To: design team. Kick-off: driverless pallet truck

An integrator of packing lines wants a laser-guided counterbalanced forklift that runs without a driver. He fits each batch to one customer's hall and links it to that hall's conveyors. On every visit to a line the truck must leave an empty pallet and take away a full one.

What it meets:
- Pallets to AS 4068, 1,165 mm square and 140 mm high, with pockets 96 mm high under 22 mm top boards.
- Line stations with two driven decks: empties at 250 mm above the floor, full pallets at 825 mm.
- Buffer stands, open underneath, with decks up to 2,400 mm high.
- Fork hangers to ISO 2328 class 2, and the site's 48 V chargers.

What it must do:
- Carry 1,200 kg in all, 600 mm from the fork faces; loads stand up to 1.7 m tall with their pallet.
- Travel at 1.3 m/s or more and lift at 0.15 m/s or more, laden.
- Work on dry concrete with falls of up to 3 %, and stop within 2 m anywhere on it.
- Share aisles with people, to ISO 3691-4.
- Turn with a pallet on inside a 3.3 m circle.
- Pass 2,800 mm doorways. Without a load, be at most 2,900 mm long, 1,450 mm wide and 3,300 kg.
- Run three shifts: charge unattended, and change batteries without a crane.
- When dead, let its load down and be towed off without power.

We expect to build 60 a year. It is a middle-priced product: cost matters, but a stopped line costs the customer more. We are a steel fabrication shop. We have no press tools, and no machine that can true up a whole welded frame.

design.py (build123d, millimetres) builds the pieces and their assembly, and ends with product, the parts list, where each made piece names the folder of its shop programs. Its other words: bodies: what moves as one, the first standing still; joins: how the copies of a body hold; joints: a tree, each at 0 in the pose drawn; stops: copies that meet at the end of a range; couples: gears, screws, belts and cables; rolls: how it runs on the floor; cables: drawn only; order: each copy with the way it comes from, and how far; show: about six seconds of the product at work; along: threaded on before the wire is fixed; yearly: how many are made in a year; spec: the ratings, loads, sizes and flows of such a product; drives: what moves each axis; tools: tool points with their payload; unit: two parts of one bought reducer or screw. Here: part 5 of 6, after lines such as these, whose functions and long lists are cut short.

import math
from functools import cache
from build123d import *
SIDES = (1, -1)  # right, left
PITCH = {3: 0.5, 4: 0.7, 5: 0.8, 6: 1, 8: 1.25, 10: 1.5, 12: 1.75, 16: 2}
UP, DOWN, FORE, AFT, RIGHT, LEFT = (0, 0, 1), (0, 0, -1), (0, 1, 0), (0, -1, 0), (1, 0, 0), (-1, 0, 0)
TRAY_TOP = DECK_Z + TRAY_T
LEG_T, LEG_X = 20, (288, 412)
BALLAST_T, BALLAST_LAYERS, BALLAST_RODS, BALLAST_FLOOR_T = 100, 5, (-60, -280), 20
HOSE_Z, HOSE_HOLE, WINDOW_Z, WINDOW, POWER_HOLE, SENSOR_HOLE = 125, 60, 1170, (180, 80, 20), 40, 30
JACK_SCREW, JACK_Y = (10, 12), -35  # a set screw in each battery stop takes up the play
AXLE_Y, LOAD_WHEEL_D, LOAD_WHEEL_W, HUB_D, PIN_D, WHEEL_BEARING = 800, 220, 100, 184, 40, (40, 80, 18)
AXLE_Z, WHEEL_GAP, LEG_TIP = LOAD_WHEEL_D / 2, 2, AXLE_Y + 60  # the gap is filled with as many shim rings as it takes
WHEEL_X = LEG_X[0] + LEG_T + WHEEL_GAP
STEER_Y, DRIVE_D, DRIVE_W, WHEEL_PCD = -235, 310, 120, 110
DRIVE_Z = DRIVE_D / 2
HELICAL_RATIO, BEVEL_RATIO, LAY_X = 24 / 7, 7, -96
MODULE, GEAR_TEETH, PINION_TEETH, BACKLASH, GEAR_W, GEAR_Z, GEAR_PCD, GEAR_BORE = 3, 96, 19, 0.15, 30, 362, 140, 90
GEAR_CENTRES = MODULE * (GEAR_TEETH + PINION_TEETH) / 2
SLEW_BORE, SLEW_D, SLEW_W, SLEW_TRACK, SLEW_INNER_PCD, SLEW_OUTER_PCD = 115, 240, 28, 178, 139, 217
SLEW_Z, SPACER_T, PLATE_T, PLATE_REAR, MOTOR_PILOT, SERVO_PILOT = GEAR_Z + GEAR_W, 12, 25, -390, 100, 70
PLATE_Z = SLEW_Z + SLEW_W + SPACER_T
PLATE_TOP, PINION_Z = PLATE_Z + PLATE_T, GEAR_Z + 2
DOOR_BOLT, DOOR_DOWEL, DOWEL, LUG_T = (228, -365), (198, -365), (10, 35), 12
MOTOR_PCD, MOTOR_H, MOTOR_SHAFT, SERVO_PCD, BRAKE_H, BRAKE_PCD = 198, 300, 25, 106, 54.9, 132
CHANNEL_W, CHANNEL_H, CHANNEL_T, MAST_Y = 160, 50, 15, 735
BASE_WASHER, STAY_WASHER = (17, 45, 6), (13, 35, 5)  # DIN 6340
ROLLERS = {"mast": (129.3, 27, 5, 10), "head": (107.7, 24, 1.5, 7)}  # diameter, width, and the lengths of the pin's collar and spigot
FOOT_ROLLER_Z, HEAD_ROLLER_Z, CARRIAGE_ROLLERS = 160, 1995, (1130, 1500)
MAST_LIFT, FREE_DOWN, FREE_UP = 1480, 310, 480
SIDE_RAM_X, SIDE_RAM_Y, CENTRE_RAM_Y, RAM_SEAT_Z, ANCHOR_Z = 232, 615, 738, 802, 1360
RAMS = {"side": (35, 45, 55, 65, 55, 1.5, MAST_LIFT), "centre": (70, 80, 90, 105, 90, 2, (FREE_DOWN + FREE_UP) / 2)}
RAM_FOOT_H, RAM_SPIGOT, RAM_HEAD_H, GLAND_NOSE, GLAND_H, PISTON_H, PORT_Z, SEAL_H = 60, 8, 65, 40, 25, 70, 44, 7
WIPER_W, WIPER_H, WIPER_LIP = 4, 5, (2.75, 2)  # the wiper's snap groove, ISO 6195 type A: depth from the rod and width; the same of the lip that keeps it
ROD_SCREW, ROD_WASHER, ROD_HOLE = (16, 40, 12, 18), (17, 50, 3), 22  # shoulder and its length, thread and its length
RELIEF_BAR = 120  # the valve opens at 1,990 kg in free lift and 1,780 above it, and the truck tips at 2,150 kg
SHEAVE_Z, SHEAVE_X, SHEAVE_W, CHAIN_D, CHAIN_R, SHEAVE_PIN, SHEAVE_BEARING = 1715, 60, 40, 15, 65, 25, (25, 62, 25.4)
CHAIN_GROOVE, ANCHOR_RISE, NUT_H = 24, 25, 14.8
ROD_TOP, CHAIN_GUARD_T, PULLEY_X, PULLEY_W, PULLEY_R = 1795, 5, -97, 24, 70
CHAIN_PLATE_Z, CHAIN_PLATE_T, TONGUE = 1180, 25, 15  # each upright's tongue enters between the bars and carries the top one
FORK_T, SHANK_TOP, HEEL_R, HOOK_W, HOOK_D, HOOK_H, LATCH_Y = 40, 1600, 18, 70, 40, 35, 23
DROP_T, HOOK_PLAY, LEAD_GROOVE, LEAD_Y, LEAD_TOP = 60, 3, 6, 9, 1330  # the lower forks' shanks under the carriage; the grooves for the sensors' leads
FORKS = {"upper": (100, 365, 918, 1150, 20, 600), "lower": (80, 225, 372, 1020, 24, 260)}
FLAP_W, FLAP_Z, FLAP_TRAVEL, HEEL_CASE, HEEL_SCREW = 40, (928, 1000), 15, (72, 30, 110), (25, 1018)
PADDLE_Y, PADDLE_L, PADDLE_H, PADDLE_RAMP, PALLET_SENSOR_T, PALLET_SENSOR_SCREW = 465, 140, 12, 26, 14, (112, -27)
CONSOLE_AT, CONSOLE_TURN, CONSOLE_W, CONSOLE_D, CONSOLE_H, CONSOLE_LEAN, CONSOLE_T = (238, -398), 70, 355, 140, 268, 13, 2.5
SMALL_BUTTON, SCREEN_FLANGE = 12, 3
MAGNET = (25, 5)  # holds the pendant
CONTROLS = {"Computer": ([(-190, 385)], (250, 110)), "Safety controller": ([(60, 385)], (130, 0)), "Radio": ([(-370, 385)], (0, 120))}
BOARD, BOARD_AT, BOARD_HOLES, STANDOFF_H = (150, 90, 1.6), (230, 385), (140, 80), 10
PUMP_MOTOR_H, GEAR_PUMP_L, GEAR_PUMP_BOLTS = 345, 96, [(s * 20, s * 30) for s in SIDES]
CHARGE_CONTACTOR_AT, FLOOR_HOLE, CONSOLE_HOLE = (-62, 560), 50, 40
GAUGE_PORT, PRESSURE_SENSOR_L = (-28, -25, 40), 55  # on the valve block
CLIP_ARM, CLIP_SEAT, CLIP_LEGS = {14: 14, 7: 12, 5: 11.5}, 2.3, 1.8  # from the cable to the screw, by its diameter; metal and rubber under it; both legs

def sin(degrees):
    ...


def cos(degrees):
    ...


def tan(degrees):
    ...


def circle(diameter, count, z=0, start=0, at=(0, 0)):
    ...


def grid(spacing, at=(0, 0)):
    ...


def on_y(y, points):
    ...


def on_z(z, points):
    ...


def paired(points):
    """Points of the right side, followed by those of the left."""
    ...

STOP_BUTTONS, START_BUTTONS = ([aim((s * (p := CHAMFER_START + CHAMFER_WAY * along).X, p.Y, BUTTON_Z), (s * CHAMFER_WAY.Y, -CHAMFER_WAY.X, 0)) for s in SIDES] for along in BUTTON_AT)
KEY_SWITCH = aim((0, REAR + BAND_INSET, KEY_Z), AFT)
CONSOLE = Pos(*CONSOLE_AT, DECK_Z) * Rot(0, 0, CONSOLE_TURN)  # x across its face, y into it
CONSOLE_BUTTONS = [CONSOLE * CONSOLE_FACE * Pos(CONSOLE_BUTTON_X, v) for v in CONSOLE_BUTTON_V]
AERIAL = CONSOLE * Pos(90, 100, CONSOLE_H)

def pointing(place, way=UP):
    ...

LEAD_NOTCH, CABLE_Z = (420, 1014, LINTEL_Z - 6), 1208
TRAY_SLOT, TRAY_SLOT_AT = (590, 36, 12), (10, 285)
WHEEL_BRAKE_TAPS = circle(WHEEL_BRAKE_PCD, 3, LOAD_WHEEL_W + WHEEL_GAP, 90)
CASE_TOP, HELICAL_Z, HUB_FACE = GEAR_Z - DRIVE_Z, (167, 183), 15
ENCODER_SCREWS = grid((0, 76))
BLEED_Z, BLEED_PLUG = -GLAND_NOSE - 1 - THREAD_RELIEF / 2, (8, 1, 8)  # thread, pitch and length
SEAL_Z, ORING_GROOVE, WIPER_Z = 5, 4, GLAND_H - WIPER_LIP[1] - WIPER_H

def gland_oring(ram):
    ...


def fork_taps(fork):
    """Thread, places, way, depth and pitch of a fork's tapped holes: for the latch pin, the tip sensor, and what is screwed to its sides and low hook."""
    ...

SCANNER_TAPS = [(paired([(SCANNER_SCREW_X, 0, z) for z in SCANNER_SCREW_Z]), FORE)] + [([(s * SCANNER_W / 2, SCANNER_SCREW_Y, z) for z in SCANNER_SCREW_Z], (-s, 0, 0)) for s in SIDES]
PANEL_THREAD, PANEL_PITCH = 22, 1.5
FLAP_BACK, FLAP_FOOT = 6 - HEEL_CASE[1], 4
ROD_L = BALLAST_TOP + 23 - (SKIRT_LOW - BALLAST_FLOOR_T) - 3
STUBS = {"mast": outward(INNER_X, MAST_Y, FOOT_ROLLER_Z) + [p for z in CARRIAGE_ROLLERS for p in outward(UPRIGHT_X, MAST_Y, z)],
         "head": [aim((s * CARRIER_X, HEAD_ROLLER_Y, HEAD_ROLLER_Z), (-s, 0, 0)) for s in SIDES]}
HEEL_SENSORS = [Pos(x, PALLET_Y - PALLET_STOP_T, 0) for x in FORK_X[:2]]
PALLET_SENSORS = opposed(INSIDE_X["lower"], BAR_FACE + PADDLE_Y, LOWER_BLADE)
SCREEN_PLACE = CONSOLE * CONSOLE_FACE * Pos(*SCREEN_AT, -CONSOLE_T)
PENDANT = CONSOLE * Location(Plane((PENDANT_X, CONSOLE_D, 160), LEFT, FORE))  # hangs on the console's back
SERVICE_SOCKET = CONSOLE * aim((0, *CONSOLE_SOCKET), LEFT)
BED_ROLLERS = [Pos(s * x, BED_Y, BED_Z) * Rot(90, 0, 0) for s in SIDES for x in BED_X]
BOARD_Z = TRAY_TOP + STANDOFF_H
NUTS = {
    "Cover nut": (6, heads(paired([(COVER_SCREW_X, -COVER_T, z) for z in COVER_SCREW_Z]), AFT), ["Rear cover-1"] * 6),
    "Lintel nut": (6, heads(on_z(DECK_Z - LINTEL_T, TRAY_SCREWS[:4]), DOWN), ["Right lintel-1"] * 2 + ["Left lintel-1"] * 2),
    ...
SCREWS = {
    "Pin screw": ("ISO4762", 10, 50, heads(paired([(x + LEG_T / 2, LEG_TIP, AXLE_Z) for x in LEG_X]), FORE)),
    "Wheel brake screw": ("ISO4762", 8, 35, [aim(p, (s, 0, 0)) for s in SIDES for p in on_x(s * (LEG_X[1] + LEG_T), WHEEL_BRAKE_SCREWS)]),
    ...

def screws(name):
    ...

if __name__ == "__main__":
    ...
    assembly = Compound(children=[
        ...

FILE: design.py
        *screws("Inverter screw"),  # Inverter screw
        *screws("Converter screw"),  # Converter screw
        *screws("Tank screw"),  # Tank screw
        *screws("Valve screw"),  # Valve screw
        *screws("Pump bracket screw"),  # Pump bracket screw
        *screws("Pump screw"),  # Pump screw
        *screws("Gear pump bolt"),  # Gear pump bolt
        *screws("Piston screw"),  # Piston screw
        *screws("Ram screw"),  # Ram screw
        *screws("Carrier screw"),  # Carrier screw
        *screws("Chain guard screw"),  # Chain guard screw
        *screws("Chain guard bolt"),  # Chain guard bolt
        *screws("Carriage stop screw"),  # Carriage stop screw
        *screws("Tee screw"),  # Tee screw
        *screws("Mast foot bolt"),  # Mast foot bolt
        *screws("Mast stay bolt"),  # Mast stay bolt
        *screws("Fork stop screw"),  # Fork stop screw
        *screws("Junction screw"),  # Junction screw
        *screws("Clip screw"),  # Clip screw
        *screws("Pallet stop screw"),  # Pallet stop screw
        *screws("Heel sensor screw"),  # Heel sensor screw
        *screws("Pallet sensor screw"),  # Pallet sensor screw
        *screws("Shank bolt"),  # Shank bolt
        *screws("Hook bolt"),  # Hook bolt
        *screws("Bar bolt"),  # Bar bolt
        *screws("Cover screw"),  # Cover screw
        *screws("Battery stop screw"),  # Battery stop screw
        *screws("Plug screw"),  # Plug screw
        *screws("Shelf screw"),  # Shelf screw
        *screws("Coupler screw"),  # Coupler screw
        *screws("Tray screw"),  # Tray screw
        *screws("Control screw"),  # Control screw
        *screws("Board screw"),  # Board screw
        *screws("Hood screw"),  # Hood screw
        *screws("Console back screw"),  # Console back screw
        *screws("Console screw"),  # Console screw
        *screws("Post screw"),  # Post screw
        *screws("Laser screw"),  # Laser screw
        *screws("Lamp screw"),  # Lamp screw
    ])


# ---------------------------------------------------------------- the product
YELLOW, BLACK, ZINC, STEEL = "#e9e51e paint", "#1e1f20 paint", "zinc steel", "ground steel"
S235, S355, DC01, C45 = "mild steel S235", "structural steel S355", "steel DC01", "steel C45"
MADE = {
    (S355, YELLOW): ["Floor", "Rear bulkhead", "Front bulkhead", "Toe plate", "Inner leg plate", "Outer leg plate", "Cheek", "Ballast floor"],
    (S235, YELLOW): ["Right side plate", "Left side plate", "Battery rail", "Battery skid", "Gate guide", "Foot rib", "Foot seat", "Scanner lug", "Post gusset", "Post seat", "Deck lug", "Right lintel",
                     "Left lintel", "Skirt door", "Door lug", "Battery gate", "Gate clip", "Coupler shelf", "Deck band", "Deck top"],
    (S355, BLACK): ["Drive plate", "Mast base", "Outer rail", "Stay plate", "Stay tie", "Head plate", "Head bar", "Ram gusset", "Ram collar", "Inner rail", "Inner tie", "Top tie", "Ram seat",
                    "Seat gusset", "Anchor plate", "Carriage stop", "Top bar", "Low bar", "Upright", "Chain plate",
                    "Side ram foot", "Side ram tube", "Side ram head", "Centre ram foot", "Centre ram tube", "Centre ram head", "Inner track", "Roller carrier"],
    (S235, BLACK): ["Guard lug", "Scanner shoe", "Stabiliser pad", "Battery stop", "Scanner guard", "Post flange", "Post", "Post cap", "Pump bracket", "Chain guard", "Pallet stop"],
    (S235, "dark grey paint"): ["Ballast plate"],
    (DC01, YELLOW): ["Bay roof"],
    (DC01, BLACK): ["Rear cover", "Grip wall", "Corner ledge", "Gear guard", "Tray", "Hood bracket", "Console shell", "Console left side", "Console right side", "Console back"],
    (C45, "blackened steel"): ["Wheel sleeve", "Slew spacer", "Sheave", "Sheave spacer", "Centre ram gland"],
    (C45, ZINC): ["Side ram gland"],
    ("galvanised steel DX51D", ZINC): ["Thick shim", "Thin shim"],
    (C45, "chrome"): ["Side ram rod", "Centre ram rod"],
    ("alloy steel 42CrMo4", "blackened steel"): ["Wheel pin", "Sheave pin", "Ring gear", "Pinion"],  # cut from bar that is sold quenched and tempered
    ("cast iron", "steel"): ["Side ram piston", "Centre ram piston"],
    ("phosphor bronze", "bronze"): ["Side ram bush", "Centre ram bush"],
    ("acetal (POM)", "black plastic"): ["Cable pulley"],
    ("ABS", "#1e1f20 plastic"): ["Hood"],
    ("aluminium 6061-T6", "aluminium"): ["Heat plate"],
    ("FR4", "green"): ["IO board"],
}


def threads(d, places, way, depth, male=False, pitch=None):
    return [{"male": male, "d": d, "pitch": pitch or PITCH[d], "from": list(p), "to": [a + depth * b for a, b in zip(p, way)]} for p in places]


def bought(name, material, finish, grams, *tapped, **more):
    return {"bought": name, "material": material, "finish": finish, "grams": grams, **({"threads": sum(tapped, [])} if tapped else {}), **more}


def panel_device(name, finish, grams):
    return bought(name, "PA6", finish, grams, threads(PANEL_THREAD, [(0, 0, 0)], DOWN, 14, True, PANEL_PITCH))


GEARBOX_NAME, MOTOR_NAME = "helical-bevel drive gearbox 24:1, 1000 N m", "AC traction motor 48 V 4 kW, 17 N m at 2200 rpm"
STEERING_NAME, ENCODER_NAME = "steering gear motor 48 V 0.6 kW, 60:1, 100 N m at 50 rpm", "multi-turn absolute safety encoder with bearing block, CANopen Safety, 24 V"
SLEW_NAME, BRAKE_NAME = "bolted crossed roller bearing 115 x 240 x 28, static 135 kN", "spring-applied brake with an encoder seat, torque adjuster and latching hand release, set to 10 N m, 24 V 40 W, bore 25"
ROLLER_NAME, PUMP_NAME = "combined mast roller 129.3 x 27 with weld-in pin and eccentric side roller, static 110 kN radial, 25 kN axial", "pump unit: AC motor 48 V 5.5 kW with gear pump 11 cm3, 23 L/min at 120 bar"
HEAD_ROLLER_NAME = "combined mast roller 107.7 x 24 with weld-in pin and eccentric side roller, static 80 kN radial, 25 kN axial"
FLAP_NAME = f"pallet switch with a sprung flap, {FLAP_TRAVEL} mm travel, 24 V"
WHEEL_BEARING_NAME, SHEAVE_BEARING_NAME = "ball bearing 6208-2RS, 40 x 80 x 18", "double-row ball bearing 3305-2RS, 25 x 62 x 25.4"
WHEEL_NAME, SCREEN_NAME = "drive wheel 310 x 120, polyurethane on iron", "touch panel 10.4 inch, 24 V 15 W"
LOAD_WHEEL_NAME, BUTTON_NAME = "load wheel 220 x 100, polyurethane on iron, 2000 kg, with spring-applied multi-disc brake 160 N m and its latching release spindle, 24 V 25 W", "panel push button 12 mm, momentary, flush, 2 A"
BEACON_NAME, LAMP_NAME = "LED flashing beacon, amber, 24 V 3 W", "LED signal lamp, red and amber, 24 V 4 W"
BED_ROLLER_NAME, PADDLE_NAME = "heavy conveyor roller 50 x 380 on ball bearings, axle 15 with flats, 300 kg", "pallet switch with a sprung paddle, 12 mm travel, 24 V"
PIECES = {name: {"folder": name.lower().replace(" ", "_"), "material": material, "finish": finish} for (material, finish), names in MADE.items() for name in names}
PIECES |= {name: {"bought": f"{standard} M{d}x{length}"} for name, (standard, d, length, places) in SCREWS.items()}
PIECES |= {name: {"bought": f"CLINCH M{d}"} for name, (d, places, hosts) in NUTS.items()}
PIECES |= {
    "Ballast rod": {"bought": f"ROD M16x{ROD_L}"}, "Ballast washer": {"bought": "ISO7089 M16"}, "Ballast nut": {"bought": "ISO4032 M16"}, "Anchor nut": {"bought": "ISO4032 M16"},
    "Screen stud": {"bought": "STUD M4x12"}, "Screen nut": {"bought": "ISO10511 M4"}, "Wheel shim": bought("shim ring 40 x 50 x 1, steel, DIN 988", "steel", "steel", 5.5),
    "Wheel hub": bought(LOAD_WHEEL_NAME, "cast iron", "black paint", 11000), "Load tyre": bought(LOAD_WHEEL_NAME, "polyurethane", "#2b2b2b plastic", 1400),
    "Wheel brake": bought(LOAD_WHEEL_NAME, "steel", ZINC, 4800, threads(8, WHEEL_BRAKE_TAPS, DOWN, 18)),
    "Bed roller": bought(BED_ROLLER_NAME, "steel", ZINC, 1450), "Bed axle": bought(BED_ROLLER_NAME, "steel", ZINC, 550),
    "Battery jack screw": {"bought": "ISO4026 M{}x{}".format(*JACK_SCREW)}, "Door dowel": {"bought": "ISO2338 {}x{}".format(*DOWEL)}, "Data plate": bought("blank self-adhesive type plate 136 x 60 x 1", "aluminium", "aluminium", 22),
    "Wheel bearing outer ring": bought(WHEEL_BEARING_NAME, "bearing steel", STEEL, 220), "Wheel bearing inner ring": bought(WHEEL_BEARING_NAME, "bearing steel", STEEL, 150),
    "Gearbox case": bought(GEARBOX_NAME, "cast iron", "dark grey paint", 21000, threads(10, circle(GEAR_PCD, 6, CASE_TOP), DOWN, 21)),
    "Gearbox input": bought(GEARBOX_NAME, "steel", STEEL, 900), "Gearbox layshaft": bought(GEARBOX_NAME, "steel", STEEL, 2500),
    "Gearbox output": bought(GEARBOX_NAME, "steel", STEEL, 9000, threads(12, circle(WHEEL_PCD, 5, HUB_FACE), DOWN, 22.9)),
    "Drive rim": bought(WHEEL_NAME, "cast iron", "dark grey paint", 11000), "Drive tyre": bought(WHEEL_NAME, "polyurethane", "#2b2b2b plastic", 3500),
    "Slewing bearing outer ring": bought(SLEW_NAME, "bearing steel", STEEL, 3971),
    "Slewing bearing inner ring": bought(SLEW_NAME, "bearing steel", STEEL, 2829, threads(8, circle(SLEW_INNER_PCD, 12, SLEW_W), DOWN, SLEW_W)),
    "Traction motor stator": bought(MOTOR_NAME, "steel", "black paint", 26000, threads(6, circle(BRAKE_PCD, 3, MOTOR_H), DOWN, 15)),
    "Traction motor rotor": bought(MOTOR_NAME, "steel", STEEL, 13000),
    "Brake body": bought(BRAKE_NAME, "steel", ZINC, 4300, threads(4, on_z(BRAKE_H, ENCODER_SCREWS), DOWN, 10)), "Brake disc": bought(BRAKE_NAME, "steel", "steel", 600),
    "Motor encoder": bought("magnetic safety encoder with two outputs, 1024 lines, 24 V", "aluminium", "aluminium", 250),
    "Steering motor": bought(STEERING_NAME, "steel", "aluminium", 8000), "Steering motor shaft": bought(STEERING_NAME, "steel", STEEL, 400),
    "Steering encoder": bought(ENCODER_NAME, "aluminium", "aluminium", 1100), "Steering encoder shaft": bought(ENCODER_NAME, "steel", STEEL, 400),
    **{f"{name} key": bought("square-ended parallel key DIN6885 B 8 x 7 x 25, steel C45", C45, "steel", 11) for name in ("Pinion", "Brake")},
    **{f"{name} circlip": bought("shaft circlip DIN 471 25 x 1.2", "spring steel", "blackened steel", 1.9, flexible=True) for name in ("Pinion", "Sheave")},
    "Bore circlip": bought("bore circlip DIN 472 62 x 2, groove 65 x 2.15", "spring steel", "blackened steel", 12, flexible=True),

    "Mast roller": bought(ROLLER_NAME, "bearing steel", STEEL, 1600), "Roller stub": bought(ROLLER_NAME, S355, STEEL, 1450),
    "Head roller": bought(HEAD_ROLLER_NAME, "bearing steel", STEEL, 850), "Head roller stub": bought(HEAD_ROLLER_NAME, S355, STEEL, 1050),
    "Rod ball washer": bought("spherical washer DIN 6319 C 17, case-hardened", "steel", "blackened steel", 13), "Rod seat": bought("conical seat DIN 6319 G 19, hardened", "steel", "blackened steel", 66),
    "Rod washer": bought("large washer ISO7093 M16, 50 x 3, zinc steel", "mild steel", ZINC, 41),
    "Rod screw": bought("shoulder screw 16 x 40, M12, ISO 7379, 12.9", "alloy steel 12.9", "blackened steel", 108, threads(ROD_SCREW[2], [(0, 0, -4)], DOWN, ROD_SCREW[3] - 4, True)),
    **{f"Mast {name} washer": bought("heavy washer DIN 6340, {} x {} x {}, hardened".format(*sizes), "steel", "blackened steel", grams) for name, sizes, grams in (("foot", BASE_WASHER, 64), ("stay", STAY_WASHER, 33))},
    "Sheave bearing outer ring": bought(SHEAVE_BEARING_NAME, "bearing steel", STEEL, 200), "Sheave bearing inner ring": bought(SHEAVE_BEARING_NAME, "bearing steel", STEEL, 120),
    "Bleed plug": bought("self-sealing bleed plug M8 x 1, hexagon socket, 400 bar", "steel", ZINC, 2.6, threads(BLEED_PLUG[0], [(0, 0, 0)], DOWN, BLEED_PLUG[2], True, BLEED_PLUG[1])),
    "Port fitting": bought("hose fitting M16 x 1.5 with captive face seal and hose-burst valve", "steel", ZINC, 60, threads(16, [(0, 0, 0)], DOWN, 12, True, 1.5)),
    "Chain anchor": bought("leaf chain anchor bolt M16 for BL534", "steel", "blackened steel", 280, threads(16, [(0, 0, 0)], DOWN, 78, True)),
    # The pin lifts against its spring inside the threaded body; the two are drawn as one
    "Latch pin": bought("sprung fork latch pin M16 with lifting lever, ISO 2328 class 2", "steel", ZINC, 160, threads(16, [(0, 0, 0)], DOWN, 20, True)),
    **{f"{fork.capitalize()} fork": bought(f"forged fork arm {FORKS[fork][0]} x {FORK_T} x {FORKS[fork][3]} with a {shank}, ISO 2328 class 2 hooks and lead grooves, tested to ISO 2330, 800 kg at 600",
                                           "alloy steel 42CrMo4", "#26282c paint", grams, *(threads(d, places, way, depth, False, pitch) for d, places, way, depth, pitch in fork_taps(fork)))
       for fork, shank, grams in (("upper", "long shank", 54000), ("lower", f"drop shank {DROP_T} thick", 66000))},
    "Pallet sensor": bought(PADDLE_NAME, "aluminium", "black paint", 230), "Pallet paddle": bought(PADDLE_NAME, "acetal (POM)", "black plastic", 60),
    "Heel sensor": bought(FLAP_NAME, "aluminium", "black paint", 330, threads(5, on_y(0, paired([HEEL_SCREW])), AFT, 13)), "Heel flap": bought(FLAP_NAME, "acetal (POM)", "black plastic", 120),
    "Tip sensor": bought("photoelectric sensor M12 x 1, 24 V", "stainless steel", "steel", 15, threads(12, [(0, 0, -1)], DOWN, 23, True, 1)),
    "Pallet": bought("timber pallet AS 4068, 1165 x 1165", "pine", "#a8392a paint", 38000, prop=True),
    "Cartons": bought("30 cartons of 13 kg", "card", "#c4c2a8 paint", 390000, prop=True),
    "Pump motor": bought(PUMP_NAME, "steel", "black paint", 28000, threads(8, on_z(0, GEAR_PUMP_BOLTS), UP, 16)), "Gear pump": bought(PUMP_NAME, "aluminium", "aluminium", 3200),
    "Oil tank": bought("oil tank 12 L with return filter and breather, filled", "HDPE", "white plastic", 12000),
    "Valve block": bought(f"lift valve block 30 L/min: relief {RELIEF_BAR} bar, check valve, manual lowering valve, proportional lowering valve 24 V 20 W", "aluminium", "aluminium", 2300,
                          threads(14, [GAUGE_PORT], RIGHT, 15, False, 1.5)),
    "Pressure sensor": bought("two-channel safety pressure transmitter 250 bar, M14 x 1.5, 24 V", "stainless steel", "steel", 110, threads(14, [(0, 0, 0)], DOWN, 12, True, 1.5)),
    "Hose tee": bought("hydraulic distributor block, 4 ports M16 x 1.5", "steel", ZINC, 400),
    "Inverter": bought("AC motor controller 48 V 275 A with key input, precharge and safe torque off, CANopen", "aluminium", "black plastic", 1900),
    "Steering inverter": bought("steering controller 48 V 70 A with key input and precharge, CANopen", "aluminium", "black plastic", 900),
    "Converter": bought("DC-DC converter 48 V to 24 V 400 W, fused, constant-current limit with a boost to 25 A for 5 s", "aluminium", "aluminium", 1100),
    "Contactor": bought("contactor 48 V 250 A with a mirror contact, coil 24 V 12 W with a varistor", "steel", "black plastic", 650),
    "Fuse holder": bought("fuse holder with 250 A fuse, 80 V", "PA6", "grey plastic", 180),
    **{f"{name} fuse": bought(f"bolt-down fuse {amps} A, 58 V, in a covered holder", "PA6", "grey plastic", 60) for name, amps in (("Steering", 40), ("Converter", 15))},
    "Junction box": bought("sensor junction box, 8 ports, 24 V", "PA6", "grey plastic", 110),
    **{f"{name} clip": bought(f"P-clip {d} mm, band 12 wide, rubber-lined steel, M5", "steel", ZINC, 2 + 0.4 * d) for name, d in zip(("Large", "Medium", "Small"), CLIP_ARM)},
    "Horn": bought("horn 24 V 10 W", "steel", "black paint", 220),
    "Computer": bought("fanless vehicle computer, 24 V 30 W", "aluminium", "aluminium", 2200),
    "Safety controller": bought("modular safety controller with speed monitor and a module of two force-guided 6 A relays with read-back, PL e, 24 V 10 W", "PC", "yellow plastic", 900),
    "Radio": bought("industrial WLAN client, 24 V 5 W", "aluminium", "blue paint", 350),
    "Standoff": bought("male-female hexagon standoff M3 x 10 + 6, 5.5 across flats, brass", "brass", "brass", 2.2, threads(3, [(0, 0, -0.75)], DOWN, 5.25, True), threads(3, [(0, 0, STANDOFF_H)], DOWN, 6)),
    "Battery": bought("lead-acid traction battery 48 V 375 Ah in a steel tray", "steel", "#2c2e30 paint", 600000),
    "Battery plug": bought("battery connector pair 350 A, blue for 48 V", "PC", "#8f9be0 plastic", 500),
    "Charge collector": bought("charging collector, two poles, 48 V 150 A", "copper", "copper", 1400),
    "Height encoder": bought("draw-wire safety encoder 3 m, CANopen Safety, 24 V", "aluminium", "aluminium", 1200),
    "Safety scanner": bought("safety laser scanner 270 deg, 24 V 8 W", "aluminium", "#b9b52a paint", 1200, *(threads(8, places, way, 15) for places, way in SCANNER_TAPS)),
    "Data coupler": bought("optical data coupler, 24 V", "PC", "#b5b5a8 plastic", 300, threads(5, on_z(0, grid((0, 50))), UP, 10)),
    "Navigation laser": bought("rotating navigation laser 360 deg, 24 V 20 W", "aluminium", "#30343a plastic", 1500),
    "Beacon base": bought(BEACON_NAME, "ABS", "black plastic", 60), "Beacon lens": bought(BEACON_NAME, "PC", "#e8a010 plastic", 90),
    "Lamp base": bought(LAMP_NAME, "ABS", "black plastic", 100), "Red lens": bought(LAMP_NAME, "PC", "#b01c28 plastic", 90), "Amber lens": bought(LAMP_NAME, "PC", "#e8a010 plastic", 90),
    # Buttons and switches are drawn in one piece each, at rest
    "Stop button": panel_device("latching mushroom stop switch for a 22 mm hole, 2 NC, 24 V", "red plastic", 56),
    "Start button": panel_device("push button 22 mm, 40 mm head, 1 NO, lit amber 24 V", "#d9822b plastic", 50),
    "Button bezel": bought("blank legend ring 50 x 1 for a 22 mm button", "PC", "#e8e2a8 plastic", 2),
    "Key switch": panel_device("key switch 22 mm, 2 NO, 60 V 6 A", "black plastic", 70),
    "Ready lamp": panel_device("pilot lamp 22 mm, green, 24 V", "green plastic", 25),
    "Console button": bought(BUTTON_NAME, "stainless steel 304", "blackened steel", 6, threads(SMALL_BUTTON, [(0, 0, 0)], DOWN, 12, True, 0.75)),
    "Button nut": bought(BUTTON_NAME, "brass", "nickel", 1.1, threads(SMALL_BUTTON, [(0, 0, -2)], DOWN, 3, False, 0.75)),
    "Pendant socket": panel_device("circular socket 22 mm with the pendant's plug, 8 poles", "grey plastic", 70),
    "Pendant": bought("hand control with a magnetic back and a coiled cord, 24 V", "ABS", "black plastic", 250), "Pendant magnet": {"bought": "MAGNET {}x{}".format(*MAGNET)},
    **{f"{name} grommet": bought(f"edge grommet for an opening {w} x {h}", "rubber EPDM", "black rubber", 25) for name, (w, h, radius) in (("Window", WINDOW), ("Tray", TRAY_SLOT))},
    **{f"{name} grommet": bought(f"push-in cable grommet for a {d} mm hole", "rubber EPDM", "black rubber", d / 6) for name, d in (("Hose", HOSE_HOLE), ("Power", POWER_HOLE), ("Sensor", SENSOR_HOLE), ("Floor", FLOOR_HOLE), ("Console", CONSOLE_HOLE))},
    "Notch strip": bought("rubber edge channel for 15 mm plate, 19 wide, cut to 122", "rubber EPDM", "black rubber", 7),
    "Service socket": panel_device("Ethernet service socket 22 mm with cap", "black plastic", 30),
    "Aerial": panel_device("WLAN rod aerial for a 22 mm hole", "black plastic", 60),
    "Panel nut": bought("fixing ring M22 x 1.5", "PA6", "grey plastic", 4, threads(PANEL_THREAD, [(0, 0, 0)], DOWN, 6, False, PANEL_PITCH)),
    "Screen case": bought(SCREEN_NAME, "aluminium", "dark grey paint", 1400),
    "Screen glass": bought(SCREEN_NAME, "glass", "#eef3ff plastic", 200),
}
PIECES["Ballast floor"]["threads"] = threads(16, [(0, y, 0) for y in BALLAST_RODS], UP, BALLAST_FLOOR_T)
for ram, (rod, bore, tube, head, thread, pitch, stroke) in RAMS.items():
    ram_name = f"{ram.capitalize()} ram"
    PIECES[f"{ram_name} seal"] = bought(f"hydraulic rod seal {rod} x {rod + 10} x {SEAL_H}, polyurethane u-cup, 400 bar", "TPU", "blue plastic", rod / 8)
    PIECES[f"{ram_name} wiper"] = bought(f"snap-in rod wiper {rod} x {rod + 2 * WIPER_W} x {WIPER_H}, ISO 6195 type A", "rubber NBR", "black rubber", rod / 12)
    PIECES[f"{ram_name} O-ring"] = {"bought": "ORING {}x{}".format(*gland_oring(ram)), "material": "rubber NBR"}
    PIECES[f"{ram_name} gland"]["threads"] = threads(thread, [(0, 0, -ORING_GROOVE)], DOWN, GLAND_NOSE - ORING_GROOVE, True, pitch)
    PIECES[f"{ram_name} head"]["threads"] = threads(thread, [(0, 0, -ORING_GROOVE)], DOWN, GLAND_NOSE - ORING_GROOVE + 1, False, pitch)


def copies(name, *numbers):
    """copies("Pin", 1, 3) is Pin-1 and Pin-3; without numbers, all of a kind of screw or else the first copy."""
    return [f"{name}-{k}" for k in numbers or (range(1, len(SCREWS[name][3]) + 1) if name in SCREWS else (1,))]


def first(name, count):
    return copies(name, *range(1, count + 1))


def one(*names):
    return [f"{name}-1" for name in names]


def two(*names):
    return [f"{name}-{k}" for name in names for k in (1, 2)]


BODIES = {
    "frame": [],
    "steering": one("Gearbox case", "Ring gear", "Slewing bearing outer ring") + copies("Gear screw") + copies("Outer ring screw"),
    "drive wheel": one("Gearbox output", "Drive rim", "Drive tyre") + copies("Wheel bolt"),
    "layshaft": one("Gearbox layshaft"),
    "traction rotor": one("Traction motor rotor", "Gearbox input", "Brake disc", "Brake key"),
    "steering pinion": one("Steering motor shaft", "Pinion", "Pinion key", "Pinion circlip"),
    "encoder pinion": ["Steering encoder shaft-1", "Pinion-2", "Pinion key-2", "Pinion circlip-2"],
    "right load wheel": one("Wheel hub", "Load tyre") + two("Wheel bearing outer ring"),
    "left load wheel": ["Wheel hub-2", "Load tyre-2"] + copies("Wheel bearing outer ring", 3, 4),
    "inner mast": two("Inner rail", "Inner track", "Seat gusset", "Side ram rod", "Side ram piston", "Piston screw", "Rod ball washer", "Rod seat", "Rod washer", "Rod screw", "Chain anchor")
    + first("Inner tie", 3) + copies("Anchor nut", 1, 2, 5, 6) + copies("Large clip", 4, 5, 6) + copies("Clip screw", 4, 5, 6)
    + one("Top tie", "Ram seat", "Anchor plate", *(f"Centre ram {part}" for part in ("foot", "tube", "head", "gland", "bush", "O-ring", "seal", "wiper"))) + ["Port fitting-3", "Ram screw-3", "Bleed plug-3"]
    + two("Roller stub", "Carriage stop") + copies("Carriage stop screw"),
    "crosshead": one("Centre ram rod", "Centre ram piston", "Sheave pin", "Chain guard", "Chain guard bolt") + two("Sheave bearing inner ring", "Sheave circlip", "Chain guard screw") + first("Sheave spacer", 3) + ["Piston screw-3"],
    "right sheave": one("Sheave", "Sheave bearing outer ring", "Bore circlip"),
    "left sheave": ["Sheave-2", "Sheave bearing outer ring-2", "Bore circlip-2"],
    "cable pulley": one("Cable pulley"),
    # The pallet only lies on the upper forks, and is carried as a part of the carriage
    "carriage": one("Top bar", "Low bar", "Chain plate", "Junction box", "Pallet", "Cartons") + two("Upright", "Upper fork", "Lower fork", "Pallet stop", "Pallet sensor", "Heel sensor")
    + first("Tip sensor", 4) + first("Latch pin", 4) + copies("Chain anchor", 3, 4) + copies("Anchor nut", 3, 4, 7, 8) + copies("Roller stub", 3, 4, 5, 6)
    + [c for name in ("Fork stop screw", "Junction screw", "Pallet stop screw", "Heel sensor screw", "Pallet sensor screw", "Shank bolt", "Hook bolt", "Bar bolt") for c in copies(name)],
    "right paddle": ["Pallet paddle-1"],
    "left paddle": ["Pallet paddle-2"],
    "right flap": ["Heel flap-1"],
    "left flap": ["Heel flap-2"],
    **{f"bed roller {k}": [f"Bed roller-{k}"] for k in range(1, 7)},
    **{f"roller {k}": [ring] for k, ring in enumerate(first("Mast roller", 6) + two("Head roller"), 1)},
}


def joined(how, *pairs):
    return [[a, b, how] for many, others in pairs for a in many for b in others]


def in_turn(how, *pairs):
    return [[a, b, how] for many, others in pairs for a, b in zip(many, others)]


SIDE_PLATES, BULKHEADS, LINTELS = one("Right side plate", "Left side plate"), one("Rear bulkhead", "Front bulkhead"), one("Right lintel", "Left lintel")
FORK_COPIES, GROMMETS = two("Upper fork", "Lower fork"), one("Window grommet") + two("Hose grommet") + one("Power grommet") + first("Sensor grommet", 3)
GLANDS = two("Side ram gland") + one("Centre ram gland")
# All welds are MAG fillets, but for the K welds of the inner tracks and the TIG seams of the 2 to 4 mm covers. The glued pairs, but for the data plate on its lintel and the notch strip, are bonded by those who sell them.
JOINS = joined(
    "weld", (BULKHEADS + SIDE_PLATES + first("Battery rail", 4), one("Floor")), (SIDE_PLATES + LINTELS, BULKHEADS), (one("Bay roof"), BULKHEADS + LINTELS),
    (one("Toe plate") + two("Inner leg plate", "Outer leg plate") + copies("Gate guide", 2, 4), one("Front bulkhead")), (two("Inner leg plate"), one("Toe plate")),
    (two("Cheek", "Ballast floor", "Post gusset", "Deck lug") + one("Post seat") + copies("Gate guide", 1, 3), one("Rear bulkhead")), (two("Post gusset"), one("Post seat")),
    (one("Scanner lug"), one("Cheek")), (two("Outer rail"), one("Mast base")), (two("Stay plate"), one("Stay tie")), (two("Head plate"), one("Head bar")),
    (first("Inner tie", 3) + one("Top tie"), two("Inner rail")), (one("Ram seat") + two("Seat gusset"), ["Inner tie-2"]), (two("Seat gusset"), one("Ram seat", "Inner tie")),
    (one("Anchor plate"), ["Inner tie-3"]), (one("Top bar", "Low bar", "Chain plate"), two("Upright")), (one("Chain plate"), one("Low bar")),
    (two("Door lug"), one("Skirt door")), (two("Grip wall") + first("Corner ledge", 6), one("Rear cover")), (one("Deck band"), one("Deck top")), (two("Hood bracket"), one("Tray")),
    (one("Post flange", "Post cap"), one("Post")), (one("Console left side", "Console right side"), one("Console shell")), (one("Centre ram foot", "Centre ram head"), one("Centre ram tube")),
) + in_turn(
    "weld", (two("Ballast floor"), two("Cheek")), (two("Ballast floor"), SIDE_PLATES), (two("Foot rib"), two("Ballast floor")), (two("Foot seat"), two("Foot rib")), (two("Foot seat"), SIDE_PLATES),
    (two("Guard lug"), SIDE_PLATES), (two("Scanner shoe") * 2, two("Guard lug", "Outer leg plate")),
    (two("Battery skid"), BULKHEADS), (two("Stay plate", "Head plate", "Ram collar"), two("Outer rail") * 3), (two("Ram gusset"), two("Head plate")), (two("Ram collar"), two("Ram gusset")),
    (two("Inner track") + first("Roller stub", 6), two("Inner rail") * 2 + two("Upright") * 2), (two("Head roller stub"), two("Roller carrier")),
    (two("Side ram foot", "Side ram head"), two("Side ram tube") * 2),
    (first("Gate clip", 4), copies("Battery gate", 1, 1, 2, 2)), (first("Corner ledge", 4), two("Grip wall") * 2),
) + in_turn(
    "press", (first("Wheel bearing outer ring", 4), copies("Wheel hub", 1, 1, 2, 2)), (two("Door dowel"), two("Door lug")),
    (two("Sheave bearing outer ring"), two("Sheave")), (two("Side ram bush") + one("Centre ram bush"), GLANDS),
    *[(first(name, len(hosts)), hosts) for name, (d, places, hosts) in NUTS.items()], (first("Screen stud", 4), one("Console shell") * 4),
    (GROMMETS, one("Rear bulkhead") * 2 + one("Front bulkhead") * 5), (one("Floor grommet", "Console grommet", "Tray grommet"), one("Floor", "Console shell", "Tray")),
) + joined(
    "rests", (first("Bed axle", 3), two("Battery rail")), (copies("Bed axle", 4, 5, 6), copies("Battery rail", 3, 4)), (one("Cartons"), one("Pallet")),
) + in_turn(
    "glue", (one("Screen glass", "Pendant magnet", "Data plate", "Notch strip"), one("Screen case", "Pendant", "Right lintel", "Front bulkhead")), (two("Beacon lens", "Red lens", "Amber lens"), two("Beacon base", "Lamp base", "Lamp base")),
) + in_turn("snap", (two("Side ram wiper") + one("Centre ram wiper"), GLANDS)) + in_turn("rests", (two("Battery gate"), SIDE_PLATES)) + [["Pendant magnet-1", "Console back-1", "magnet"]]


def hinge(name, on, at, axis, **more):
    return {"name": name, "type": "hinge", "on": on, "moves": name, "at": list(at), "axis": list(axis), **more}


JOINTS = [
    hinge("steering", "frame", (0, STEER_Y, SLEW_Z + SLEW_W / 2), UP, range=[-90, 90]),
    hinge("drive wheel", "steering", (0, STEER_Y, DRIVE_Z), LEFT),
    hinge("layshaft", "steering", (LAY_X, STEER_Y, DRIVE_Z + HELICAL_Z[0]), UP),
    hinge("traction rotor", "frame", (0, STEER_Y, PLATE_TOP), UP),
    hinge("steering pinion", "frame", (GEAR_CENTRES, STEER_Y, PLATE_Z), UP),
    hinge("encoder pinion", "frame", (-GEAR_CENTRES, STEER_Y, PLATE_Z), UP),
    *[hinge(f"{side} load wheel", "frame", (s * (WHEEL_X + LOAD_WHEEL_W / 2), AXLE_Y, AXLE_Z), LEFT) for s, side in zip(SIDES, ("right", "left"))],
    {"name": "mast lift", "type": "slide", "on": "frame", "moves": "inner mast", "at": [0, MAST_Y, HEAD_ROLLER_Z], "axis": list(UP), "range": [0, MAST_LIFT]},
    {"name": "free lift", "type": "slide", "on": "inner mast", "moves": "carriage", "at": [0, MAST_Y, CARRIAGE_ROLLERS[1]], "axis": list(UP), "range": [-FREE_DOWN, FREE_UP]},
    {"name": "centre ram", "type": "slide", "on": "inner mast", "moves": "crosshead", "at": [0, CENTRE_RAM_Y, ANCHOR_Z], "axis": list(UP), "range": [-FREE_DOWN / 2, FREE_UP / 2]},
    *[hinge(name, "crosshead", (x, CENTRE_RAM_Y, SHEAVE_Z), LEFT) for name, x in (("right sheave", SHEAVE_X), ("left sheave", -SHEAVE_X), ("cable pulley", PULLEY_X))],
    *[hinge(f"roller {k}", on, p.position, RIGHT) for k, on, p in zip(range(1, 9), ["inner mast"] * 2 + ["carriage"] * 4 + ["frame"] * 2,
                                                                      [p * Pos(0, 0, collar + width / 2) for kind, (d, width, collar, long) in ROLLERS.items() for p in STUBS[kind]])],
    *[{"name": f"{side} paddle", "type": "slide", "on": "carriage", "moves": f"{side} paddle", "at": list((p * Pos(-PALLET_SENSOR_T / 2, 0, -PADDLE_H)).position), "axis": list(UP), "range": [-PADDLE_H, 0],
       "holds_by": [f"Pallet sensor-{k}", f"Pallet paddle-{k}"]} for k, side, p in zip((1, 2), ("right", "left"), PALLET_SENSORS)],
    # The pallet holds both flaps in; they spring out only once it is off the forks.
    *[{"name": f"{side} flap", "type": "slide", "on": "carriage", "moves": f"{side} flap", "at": list((p * Pos(0, FLAP_BACK / 2, sum(FLAP_Z) / 2)).position), "axis": list(FORE), "range": [0, FLAP_TRAVEL],
       "holds_by": [f"Heel sensor-{k}", f"Heel flap-{k}"]} for k, side, p in zip((1, 2), ("right", "left"), HEEL_SENSORS)],
    *[hinge(f"bed roller {k}", "frame", p.position, FORE) for k, p in enumerate(BED_ROLLERS, 1)],
]


def put(names, way=UP, travel=300, **more):
    return {"put": names, "from": [round(v, 4) for v in way], "travel": travel, **more}


def steer(names, *path):
    """Straight moves, from the place outward."""
    return {"put": names, "path": [list(move) for move in path]}


def each(names, ways=(RIGHT, LEFT), travel=300):
    """One step a copy, from each of the ways in turn."""
    return [put([name], ways[k % len(ways)], travel) for k, name in enumerate(names)]


def drive_in(name, *numbers):
    """The screws of that name, those that point the same way in one step."""
    steps = {}
    for copy in copies(name, *numbers):
        way = pointing(SCREWS[name][3][int(copy.rpartition("-")[2]) - 1])
        steps.setdefault(tuple(round(v, 4) + 0 for v in way), []).append(copy)
    return [put(names, way, SCREWS[name][2] + 5) for way, names in steps.items()]


def press_in(name, *numbers):
    """The clinch nuts of that name, one by one."""
    return [put([f"{name}-{k}"], pointing(place), 10) for k, place in enumerate(NUTS[name][1], 1) if k in numbers or not numbers]


def group(name, steps, way=UP, travel=300, path=None):
    return [{"group": name, "steps": steps}, {"put": [f"@{name}"], "path": path} if path else put([f"@{name}"], way, travel)]


def start(*names):
    return {"put": list(names)}


def ram_steps(ram, k, screw):
    part = lambda name: [f"{ram.capitalize()} ram {name}-{k}"]
    reach = RAMS[ram][6] + 200
    gland = [start(*part("gland")), put(part("seal"), DOWN, 60), put(part("bush"), DOWN, 60), put(part("wiper"), UP, 15), put(part("O-ring"), DOWN, 50)]
    plunger = [start(*part("rod")), *group(f"{ram} gland {k}", gland, DOWN, reach), put(part("piston"), DOWN, 30), put([f"Piston screw-{screw}"], DOWN, 100)]
    return [start(*part("tube")), put(part("foot"), DOWN, 30), put(part("head"), UP, 30), *group(f"{ram} plunger {k}", plunger, UP, reach)]


def roller_steps(numbers):
    return [put([f"Roller stub-{k}", f"Mast roller-{k}"], (RIGHT, LEFT)[1 - k % 2], 60) for k in numbers]


def head_roller_steps(k):
    way = (LEFT, RIGHT)[k - 1]
    carrier = [start(f"Roller carrier-{k}"), put([f"Head roller stub-{k}", f"Head roller-{k}"], way, 20)]
    return [*group(f"head roller {k}", carrier, UP, 180), put(copies("Carrier screw", *range(4 * k - 3, 4 * k + 1)), way, 110)]


def wheel_steps(k):
    out, back = (RIGHT, LEFT) if k == 1 else (LEFT, RIGHT)
    bearing = lambda n: [f"Wheel bearing outer ring-{n}", f"Wheel bearing inner ring-{n}"]
    wheel = [start(f"Wheel hub-{k}", f"Load tyre-{k}", f"Wheel brake-{k}"), put(bearing(2 * k - 1), back, 30), put([f"Wheel sleeve-{k}"], out, 100), put(bearing(2 * k), out, 30),
             put([f"Wheel pin-{k}"], out, 150), *each(copies("Wheel shim", *range(4 * k - 3, 4 * k + 1)), (back, out), 30)]
    return [*group(f"load wheel {k}", wheel, DOWN, 200), *drive_in("Pin screw", 2 * k - 1, 2 * k), *drive_in("Wheel brake screw", 3 * k - 2, 3 * k - 1, 3 * k)]


def pinion_steps(name, k):
    return group(name.lower(), [start(f"{name}-1", f"{name} shaft-1"), put([f"Pinion key-{k}"], (RIGHT, LEFT)[k - 1], 60), put([f"Pinion-{k}"], DOWN, 40), put([f"Pinion circlip-{k}"], DOWN, 10)], UP, 110)


def sheave_steps(k):
    way = (RIGHT, LEFT)[k - 1]
    return [put([f"Sheave spacer-{k}"], way, 90), *group(f"sheave {k}", [start(f"Sheave-{k}"), put([f"Sheave bearing outer ring-{k}", f"Sheave bearing inner ring-{k}"], way, 40), put([f"Bore circlip-{k}"], way, 15)], way, 90)]


def anchor_steps(k):
    return group(f"anchor {k}", [start(f"Chain anchor-{k}"), put([f"Anchor nut-{k + 4}"], DOWN, 80)], UP, 90)


def fork_steps(k):
    way = (RIGHT, LEFT)[1 - k % 2]
    if k < 3:
        stop = [start(f"Pallet stop-{k}"), put([f"Heel sensor-{k}", f"Heel flap-{k}"], DOWN, 120), *drive_in("Heel sensor screw", 2 * k - 1, 2 * k)]
        more = [*group(f"pallet stop {k}", stop, FORE, 100), *drive_in("Pallet stop screw", *range(4 * k - 3, 4 * k + 1)),
                *drive_in("Shank bolt", 2 * k - 1, 2 * k), *drive_in("Hook bolt", k)]
    else:
        more = [put([f"Pallet sensor-{k - 2}", f"Pallet paddle-{k - 2}"], (LEFT, RIGHT)[k - 3], 30), *drive_in("Pallet sensor screw", 2 * k - 5, 2 * k - 4)]
    return [*group(f"fork {k}", [start(FORK_COPIES[k - 1]), put([f"Tip sensor-{k}"], FORE, 40), *more], way, 320), put([f"Latch pin-{k}"], UP, 70)]


def device_steps(names, places, nuts):
    return [step for name, place, k in zip(names, places, nuts) for step in (put([name], pointing(place), 60), put([f"Panel nut-{k}"], pointing(place, DOWN), 48))]


CHASSIS = [
    start("Floor-1"), put(one("Rear bulkhead"), AFT, 30), put(one("Front bulkhead"), FORE, 30), put(first("Battery rail", 4), UP, 50), *each(two("Battery skid"), (FORE, AFT), 30), put(one("Toe plate"), FORE, 30),
    put(two("Inner leg plate", "Outer leg plate"), UP, 300), put(two("Cheek"), AFT, 30), put(two("Ballast floor"), AFT, 350), put(one("Scanner lug"), LEFT, 30), put(two("Foot rib"), AFT, 200),
    *each(two("Foot seat"), travel=100), *each(SIDE_PLATES, travel=250), *each(two("Guard lug"), travel=40), put(two("Scanner shoe"), DOWN, 30),
    *each(copies("Gate guide", 1, 3, 2, 4), (UP,), 350),
    put(two("Post gusset", "Deck lug"), AFT, 30), put(one("Post seat"), UP, 30), put(one("Bay roof"), UP, 210),
    *[step for k, way in ((1, RIGHT), (2, LEFT)) for step in group(f"lintel {k}", [start(LINTELS[k - 1]), *press_in("Lintel nut", 2 * k - 1, 2 * k)], way, 60)],
]
DRIVE_UNIT = [
    start(*one("Gearbox case", "Gearbox input", "Gearbox layshaft", "Gearbox output")), put(one("Drive rim", "Drive tyre"), RIGHT, 180), *drive_in("Wheel bolt"),
    put(one("Ring gear"), UP, 60), *drive_in("Gear screw"), put(one("Slewing bearing outer ring", "Slewing bearing inner ring"), UP, 40), *drive_in("Outer ring screw"),
    put(one("Slew spacer"), UP, 20), put(one("Drive plate"), UP, 20), *drive_in("Inner ring screw"), put(one("Traction motor stator", "Traction motor rotor"), UP, 100), *drive_in("Motor screw"),
    put(one("Brake key"), RIGHT, 100), put(one("Brake body", "Brake disc"), UP, 90), *drive_in("Brake screw"), put(one("Motor encoder"), UP, 30), *drive_in("Encoder screw"),
    *pinion_steps("Steering motor", 1), *pinion_steps("Steering encoder", 2), *drive_in("Steering screw"),
]
INNER_MAST = [
    start(*two("Inner rail")), put(first("Inner tie", 3) + one("Top tie"), AFT, 30), put(one("Ram seat", "Anchor plate"), UP, 30), put(two("Seat gusset"), FORE, 60),
    *each(two("Inner track"), travel=30), *roller_steps((1, 2)), *each(copies("Large clip", 4, 5, 6), (AFT, AFT, FORE), 30), *drive_in("Clip screw", 4, 5, 6),
]
CARRIAGE = [start(*two("Upright")), put(one("Chain plate"), FORE, 100), put(one("Top bar", "Low bar"), FORE, 30), *roller_steps(range(3, 7)),
            put(one("Junction box"), UP, 30), *drive_in("Junction screw"), *drive_in("Bar bolt")]
CENTRE_RAM_STEPS = [
    *ram_steps("centre", 1, 3), put(one("Sheave pin"), LEFT, 150), *sheave_steps(1), *sheave_steps(2), put(["Sheave spacer-3"], LEFT, 60), put(one("Cable pulley"), LEFT, 40),
    *each(two("Sheave circlip"), travel=15), put(one("Chain guard"), UP, 30), *drive_in("Chain guard screw"), *drive_in("Chain guard bolt"),
]
PAST_THE_STAY = [[0, 0, 120], [0, 4, 0], [0, 0, 985], [0, -4, 0], [0, 0, 950]]  # a side ram's foot goes down through its collar and round the stay tie
MAST = [
    start("Mast base-1"), put(two("Outer rail"), UP, 30), *each(two("Stay plate", "Head plate"), travel=30), put(one("Stay tie", "Head bar"), AFT, 60), put(two("Ram collar"), AFT, 100),
    put(two("Ram gusset"), DOWN, 260), put(one("Hose tee", "Height encoder"), UP, 30), *drive_in("Tee screw"), put(first("Large clip", 3) + one("Small clip"), FORE, 30), *drive_in("Clip screw", 1, 2, 3, 11),
    *[step for k in (1, 2) for step in group(f"side ram {k}", ram_steps("side", k, k), path=PAST_THE_STAY)], *drive_in("Ram screw", 1, 2), *each(two("Port fitting"), (LEFT, RIGHT), 30),
    *each(two("Bleed plug"), travel=15), put(two("Rod ball washer"), UP, 60), put(two("Rod seat"), UP, 60), *group("inner mast", INNER_MAST, UP, 2050), *head_roller_steps(1), *head_roller_steps(2),
    put(two("Rod washer"), UP, 30), put(two("Rod screw"), UP, 70), *group("carriage", CARRIAGE, UP, 1050), put(two("Carriage stop"), UP, 40), *drive_in("Carriage stop screw"),
    *[step for k in range(1, 5) for step in anchor_steps(k)],
    steer(two("Anchor nut"), (0, 0, -125), (0, -250, 0)), steer(copies("Anchor nut", 3, 4), (0, 0, -80), (0, 250, 0)), *group("centre ram", CENTRE_RAM_STEPS, UP, 1300), *drive_in("Ram screw", 3), put(["Port fitting-3"], LEFT, 30),
    put(["Bleed plug-3"], FORE, 15),
]
CONSOLE_BACK = pointing(CONSOLE, FORE)
CONSOLE_STEPS = [
    start("Console shell-1"), *press_in("Console nut"), steer(first("Console back nut", 4), pointing(CONSOLE, (0, -10, 0)), pointing(CONSOLE, (CONSOLE_W, 0, 0))),
    put(first("Screen stud", 4), pointing(SCREEN_PLACE), 15), put(one("Console left side"), pointing(CONSOLE, LEFT), 30), put(one("Console right side"), pointing(CONSOLE, RIGHT), 30),
    *device_steps(one("Ready lamp", "Pendant socket", "Aerial", "Service socket"), [*CONSOLE_BUTTONS[::3], AERIAL, SERVICE_SOCKET], range(6, 10)),
    put(two("Console button"), pointing(SCREEN_PLACE), 30), put(two("Button nut"), pointing(SCREEN_PLACE, DOWN), 30),
    steer(one("Screen case", "Screen glass"), pointing(SCREEN_PLACE, (0, 0, -12)), pointing(CONSOLE, (0, 150, -25))), put(first("Screen nut", 4), pointing(SCREEN_PLACE, DOWN), 15),
]
DECK = [
    start("Deck top-1"), put(one("Deck band"), DOWN, 30), *each(first("Button bezel", 4), [pointing(p) for p in STOP_BUTTONS + START_BUTTONS], 10),
    *device_steps(two("Stop button", "Start button") + one("Key switch"), [*STOP_BUTTONS, *START_BUTTONS, KEY_SWITCH], range(1, 6)),
    *group("console", CONSOLE_STEPS, UP, 30), *drive_in("Console screw"), steer(one("Console grommet"), (0, 0, 35), pointing(CONSOLE, (0, 100, 0))), put(one("Console back"), CONSOLE_BACK, 30), *drive_in("Console back screw"),
]
POST = [
    start("Post-1"), put(one("Post flange"), DOWN, 30), put(one("Post cap"), UP, 30), put(one("Navigation laser"), UP, 70), *drive_in("Laser screw"),
    *[put([f"{name}-{k}" for name in names], way, 30) for names in (("Beacon base", "Beacon lens"), ("Lamp base", "Red lens", "Amber lens")) for k, way in ((1, RIGHT), (2, LEFT))], *drive_in("Lamp screw"),
]
COVER = [start("Rear cover-1"), *each(two("Grip wall"), (LEFT, RIGHT), 100), *each(first("Corner ledge", 4), (DOWN, DOWN, UP, UP), 30), put(copies("Corner ledge", 5, 6), UP, 30), *press_in("Cover nut")]
TRAY = [
    start("Tray-1"), *press_in("Tray nut"), *[step for k in (1, 2) for step in group(f"hood bracket {k}", [start(f"Hood bracket-{k}"), *press_in("Hood nut", 2 * k - 1, 2 * k)], UP, 30)],
    put(one("Tray grommet"), UP, 15), put(one(*CONTROLS), UP, 30), *drive_in("Control screw"), put(first("Standoff", 4), UP, 15), put(one("IO board"), UP, 30), *drive_in("Board screw"),
]
ORDER = [
    *CHASSIS, put(GROMMETS[:2], AFT, 400), steer(["Hose grommet-2"], (0, -40, 0), (0, 0, 200), (600, 0, 0)), steer(GROMMETS[3:], (0, -40, 0), (0, 0, 100)), put(one("Floor grommet"), UP, 30), put(one("Notch strip"), RIGHT, 70),
    put(first("Medium clip", 4) + copies("Small clip", 2, 3), FORE, 30), *drive_in("Clip screw", 7, 8, 9, 10, 12, 13), *wheel_steps(1), *wheel_steps(2), put(two("Stabiliser pad") + one("Charge collector"), DOWN, 30), *drive_in("Pad screw"), *drive_in("Collector screw"),
    put(["Safety scanner-3"], AFT, 60), *drive_in("Rear scanner screw"),
    *[put(copies("Ballast plate", 2 * k + 1, 2 * k + 2), UP, 420) for k in range(BALLAST_LAYERS)], put(first("Ballast rod", 4), UP, 540), put(first("Ballast washer", 4), UP, 30), put(first("Ballast nut", 4), UP, 30),
    put(one("Heat plate"), AFT, 30), *drive_in("Heat plate screw"), put(two("Inverter", "Contactor") + one("Steering inverter", "Converter", "Fuse holder", "Steering fuse", "Converter fuse"), AFT, 30),
    *drive_in("Inverter screw"), *drive_in("Converter screw"), steer(one("Oil tank"), (0, 0, 20), (0, -600, 0)), put(one("Horn", "Valve block", "Pump bracket"), AFT, 600), *drive_in("Tank screw"), *drive_in("Valve screw"),
    put(one("Pressure sensor"), LEFT, 20), *drive_in("Pump bracket screw"), *group("pump unit", [start("Pump motor-1"), put(one("Gear pump"), DOWN, 30), *drive_in("Gear pump bolt")], UP, 110), *drive_in("Pump screw"),
    *group("drive unit", DRIVE_UNIT, path=[[0, 0, 5], [0, -520, 0]]), *drive_in("Drive plate screw"), put(one("Gear guard"), AFT, 300), *drive_in("Gear guard screw"),
    *group("skirt door", [start("Skirt door-1"), put(two("Door lug"), FORE, 30), put(two("Door dowel"), UP, 40)], path=[[0, 0, 27], [0, -200, 0]]), *drive_in("Door screw"),
    *group("deck", DECK, UP, 130), *drive_in("Tray screw", 7, 8), *group("post", POST, UP, 30), *drive_in("Post screw"),
    *group("tray", TRAY, UP, 30), *drive_in("Tray screw", *range(1, 7)), put(one("Hood"), UP, 130), *drive_in("Hood screw"),
    put(one("Battery plug", "Coupler shelf"), FORE, 30), *drive_in("Plug screw"), *drive_in("Shelf screw"), put(one("Data coupler"), UP, 30), *drive_in("Coupler screw"),
    *[put(copies(f"{leaf} shim", *range(k, k + 4)), UP, 30) for leaf, k in (("Thick", 1), ("Thin", 1), ("Thick", 5))], *group("mast", MAST, path=[[0, 0, 20], [0, 400, 0]]),
    *[steer(first(name, 4), (0, 0, 200), (0, 400, 0)) for name in ("Mast foot washer", "Mast foot bolt")], put(first("Mast stay washer", 4), FORE, 30), *drive_in("Mast stay bolt"),
    put(two("Scanner guard"), AFT, 30), steer(two("Safety scanner"), (0, 0, 6), (0, 130, 0)), *drive_in("Guard screw"),
    *[put([f"Bed axle-{k}", f"Bed roller-{k}"], UP, 60) for k in range(1, 7)], put(one("Data plate"), RIGHT, 10),
    put(one("Battery"), RIGHT, 900), *each(two("Battery stop"), travel=120), *[steer(copies("Battery stop screw", k, k + 1), (0, -45, 0), (s * 150, 0, 0)) for k, s in zip((1, 3), SIDES)],
    *each(two("Battery jack screw"), travel=15),
    *[step for k, s in zip((1, 2), SIDES) for step in group(f"gate {k}", [start(f"Battery gate-{k}"), put(copies("Gate clip", 2 * k - 1, 2 * k), (-s, 0, 0), 30)], path=[[0, 0, 270], [s * 60, 0, 0]])],
    *[step for k in (3, 4, 1, 2) for step in fork_steps(k)], *drive_in("Fork stop screw"), *group("rear cover", COVER, AFT, 520),
    *[steer(copies("Cover screw", k, k + 1, k + 2), (0, 35, 0), (s * 100, 0, 0)) for k, s in zip((1, 4), SIDES)],
    *group("pendant", [start("Pendant-1"), put(one("Pendant magnet"), pointing(PENDANT, DOWN), 10)], pointing(PENDANT), 30), put(one("Pallet"), FORE, 1200), put(one("Cartons"), UP, 30),
]

# Supply rails
#   48 V, battery (375 Ah), 250 A fuse, main contactor: traction inverter (100 A, 240 A peak) and pump inverter (115 A, 135 A at the relief valve) on 35 mm2 leads, both poles wired;
#     the steering inverter (16 A, 35 A peak) through a 40 A fuse. The charge collector joins behind the 250 A fuse through the second contactor, so it is dead away from the charger.
#   48 V ahead of the contactor, 15 A fuse: the converter, and the key switch. One of its contacts enables the converter; the other feeds the key inputs of all three inverters (2 A),
#     which run their logic from it and precharge their capacitors. The contactor closes only once they report this, and stays closed through scanner stops.
#   24 V, converter, 16 A (25 A for 5 s, which clears any fuse behind it), through the I/O board's 15 A fuse. Each branch has a plug-in fuse of its own there: the computer with radio, laser, screen
#     and sensors (3 A, fuse 4 A), the safety controller with its sensors (2 A, fuse 3 A), the charge contactor, the horn and the lamps (0.4 to 0.6 A, fuses 1 A), the 5 V regulator (fuse 0.5 A).
#   24 V stop rail, 3.8 A, or 4.7 A while lowering: through a 5 A fuse, then the safety controller's two force-guided 6 A relays in series, which it reads back, and back to the I/O board.
#     The lowering valve has a further fuse of 1.5 A.
#   5 V, the I/O board's regulator, 0.1 A: its controller and CAN transceiver, which a suppressor at the computer's plug guards.
# Rescue without power: behind the rear cover, the valve block's knob lets the load down and the drive brake's lever latches open; a key through the hole in each leg frees the load wheels.
#   The controller tries each brake against the motor at every start, so the truck does not run with one latched open.
# Drivers and inputs
#   traction motor: left inverter, three phase leads; its encoder has one cable to that inverter and one to the safety controller. Pump motor: right inverter, three phase leads.
#   steering motor: steering inverter, one hybrid cable.
#   drive brake (1.7 A), both load wheel brakes (2.1 A), lowering valve (0.9 A): I/O board, from the stop rail, one cable each. Each brake's current dies in a 43 V clamp, so it bites within 60 ms.
#   charge contactor, lamps and horn: I/O board.
#   stop buttons (2 NC each), start buttons (monitored reset), scanners, steering and height encoders, pressure sensor: safety controller, one cable each. It picks the scanners' fields by speed,
#     steering and height, holds the truck to 0.15 m/s while the upper blades are above 1,000, and stops the lift at an overload or a slack chain. It drives the main contactor's coil (0.5 A) and reads its mirror contact, and holds the inverters' safe torque off;
#     link cables carry this, the key feed and CAN to all three inverters.
#   safety controller, console, laser, data coupler, and the forks' tip, heel and pallet sensors through their junction box: computer, one cable each.
# The cable ties of the looms, and the potting of the leads in the forks' grooves, are left out
def run(d, finish, *points, body="frame"):
    """A cable through corners, each rounded to four diameters; a corner is (x, y, z), or (x, y, z, body) from where another body carries it."""
    corners, bodies = [Vector(*p[:3]) for p in points], []
    for p in points:
        bodies.append(body := p[3] if len(p) > 3 else body)
    legs = [b - a for a, b in zip(corners, corners[1:])]
    through = [(bodies[0], corners[0], legs[0])]
    for k, (a, b) in enumerate(zip(legs, legs[1:]), 1):
        room = min(a.length * (0.9 if k == 1 else 0.48), b.length * (0.9 if k == len(legs) - 1 else 0.48))
        reach = min(max(4 * d, 30) * tan(a.get_angle(b) / 2) + d, room)
        through += [(bodies[k], corners[k] - a.normalized() * reach, a), (bodies[k], corners[k] + b.normalized() * reach, b)]
    through.append((bodies[-1], corners[-1], legs[-1]))
    return {"d": d, "finish": finish, "through": [[on, [round(v, 1) for v in p], [round(v, 3) for v in way.normalized()]] for on, p, way in through]}


def over_sheave(x, r):
    return [["crosshead", [x, CENTRE_RAM_Y - r * cos(a), SHEAVE_Z + r * sin(a)], [0, sin(a), cos(a)]] for a in range(0, 181, 45)]


def chain(s):
    """Leaf chain BL534, 49 kN, from its anchor on the inner mast over the sheave to the carriage."""
    ends = [[on, [s * SHEAVE_X, CENTRE_RAM_Y + way * CHAIN_R, z + ANCHOR_RISE + 45], [0, 0, -way]] for on, way, z in (("inner mast", -1, ANCHOR_Z), ("carriage", 1, CHAIN_PLATE_Z + CHAIN_PLATE_T))]
    return {"d": CHAIN_D, "finish": "#55564f paint", "through": [ends[0], *over_sheave(s * SHEAVE_X, CHAIN_R), ends[1]]}


POWER, PLUS, SIGNAL, SAFE, HOSE, PIPE = "black rubber", "#8a2420 plastic", "grey plastic", "yellow plastic", "black rubber", ZINC
SLOT_Y, STUD_Y, LANE_Y = TRAY_SLOT_AT[1], -76, -92
LEG_LANES = [LEG_X[1] + LEG_T + off for off in (9, 16)]  # the wheel brake's and the scanner's cables lie between the leg and the side plate
COMPUTER, SAFETY, IO = (CONTROLS["Computer"][0][0][0], 310, TRAY_TOP + 28), (CONTROLS["Safety controller"][0][0][0], 325, TRAY_TOP + 60), (BOARD_AT[0], 341, BOARD_Z + 7)


def down_slot(unit, x, z):
    """From a unit under the hood, x beside its middle, down through the tray's slot to height z."""
    return [(unit[0] + x, unit[1], unit[2]), (unit[0] + x, SLOT_Y, unit[2]), (unit[0] + x, SLOT_Y, z)]


def to_rear(unit, x, lane, row):
    """On through the rear bulkhead's window, which holds two rows of signal cables above the power leads."""
    at = (10 * lane, WINDOW_Z + 26 - 14 * row)
    return [*down_slot(unit, x, at[1]), (unit[0] + x, 220, at[1]), (at[0], 90, at[1]), (at[0], -45, at[1])]


def to_front(unit, x, hole_x, z=CABLE_Z, out=606):
    return [*down_slot(unit, x, z), (unit[0] + x, 350, z), (hole_x, 490, z), (hole_x, out, z)]
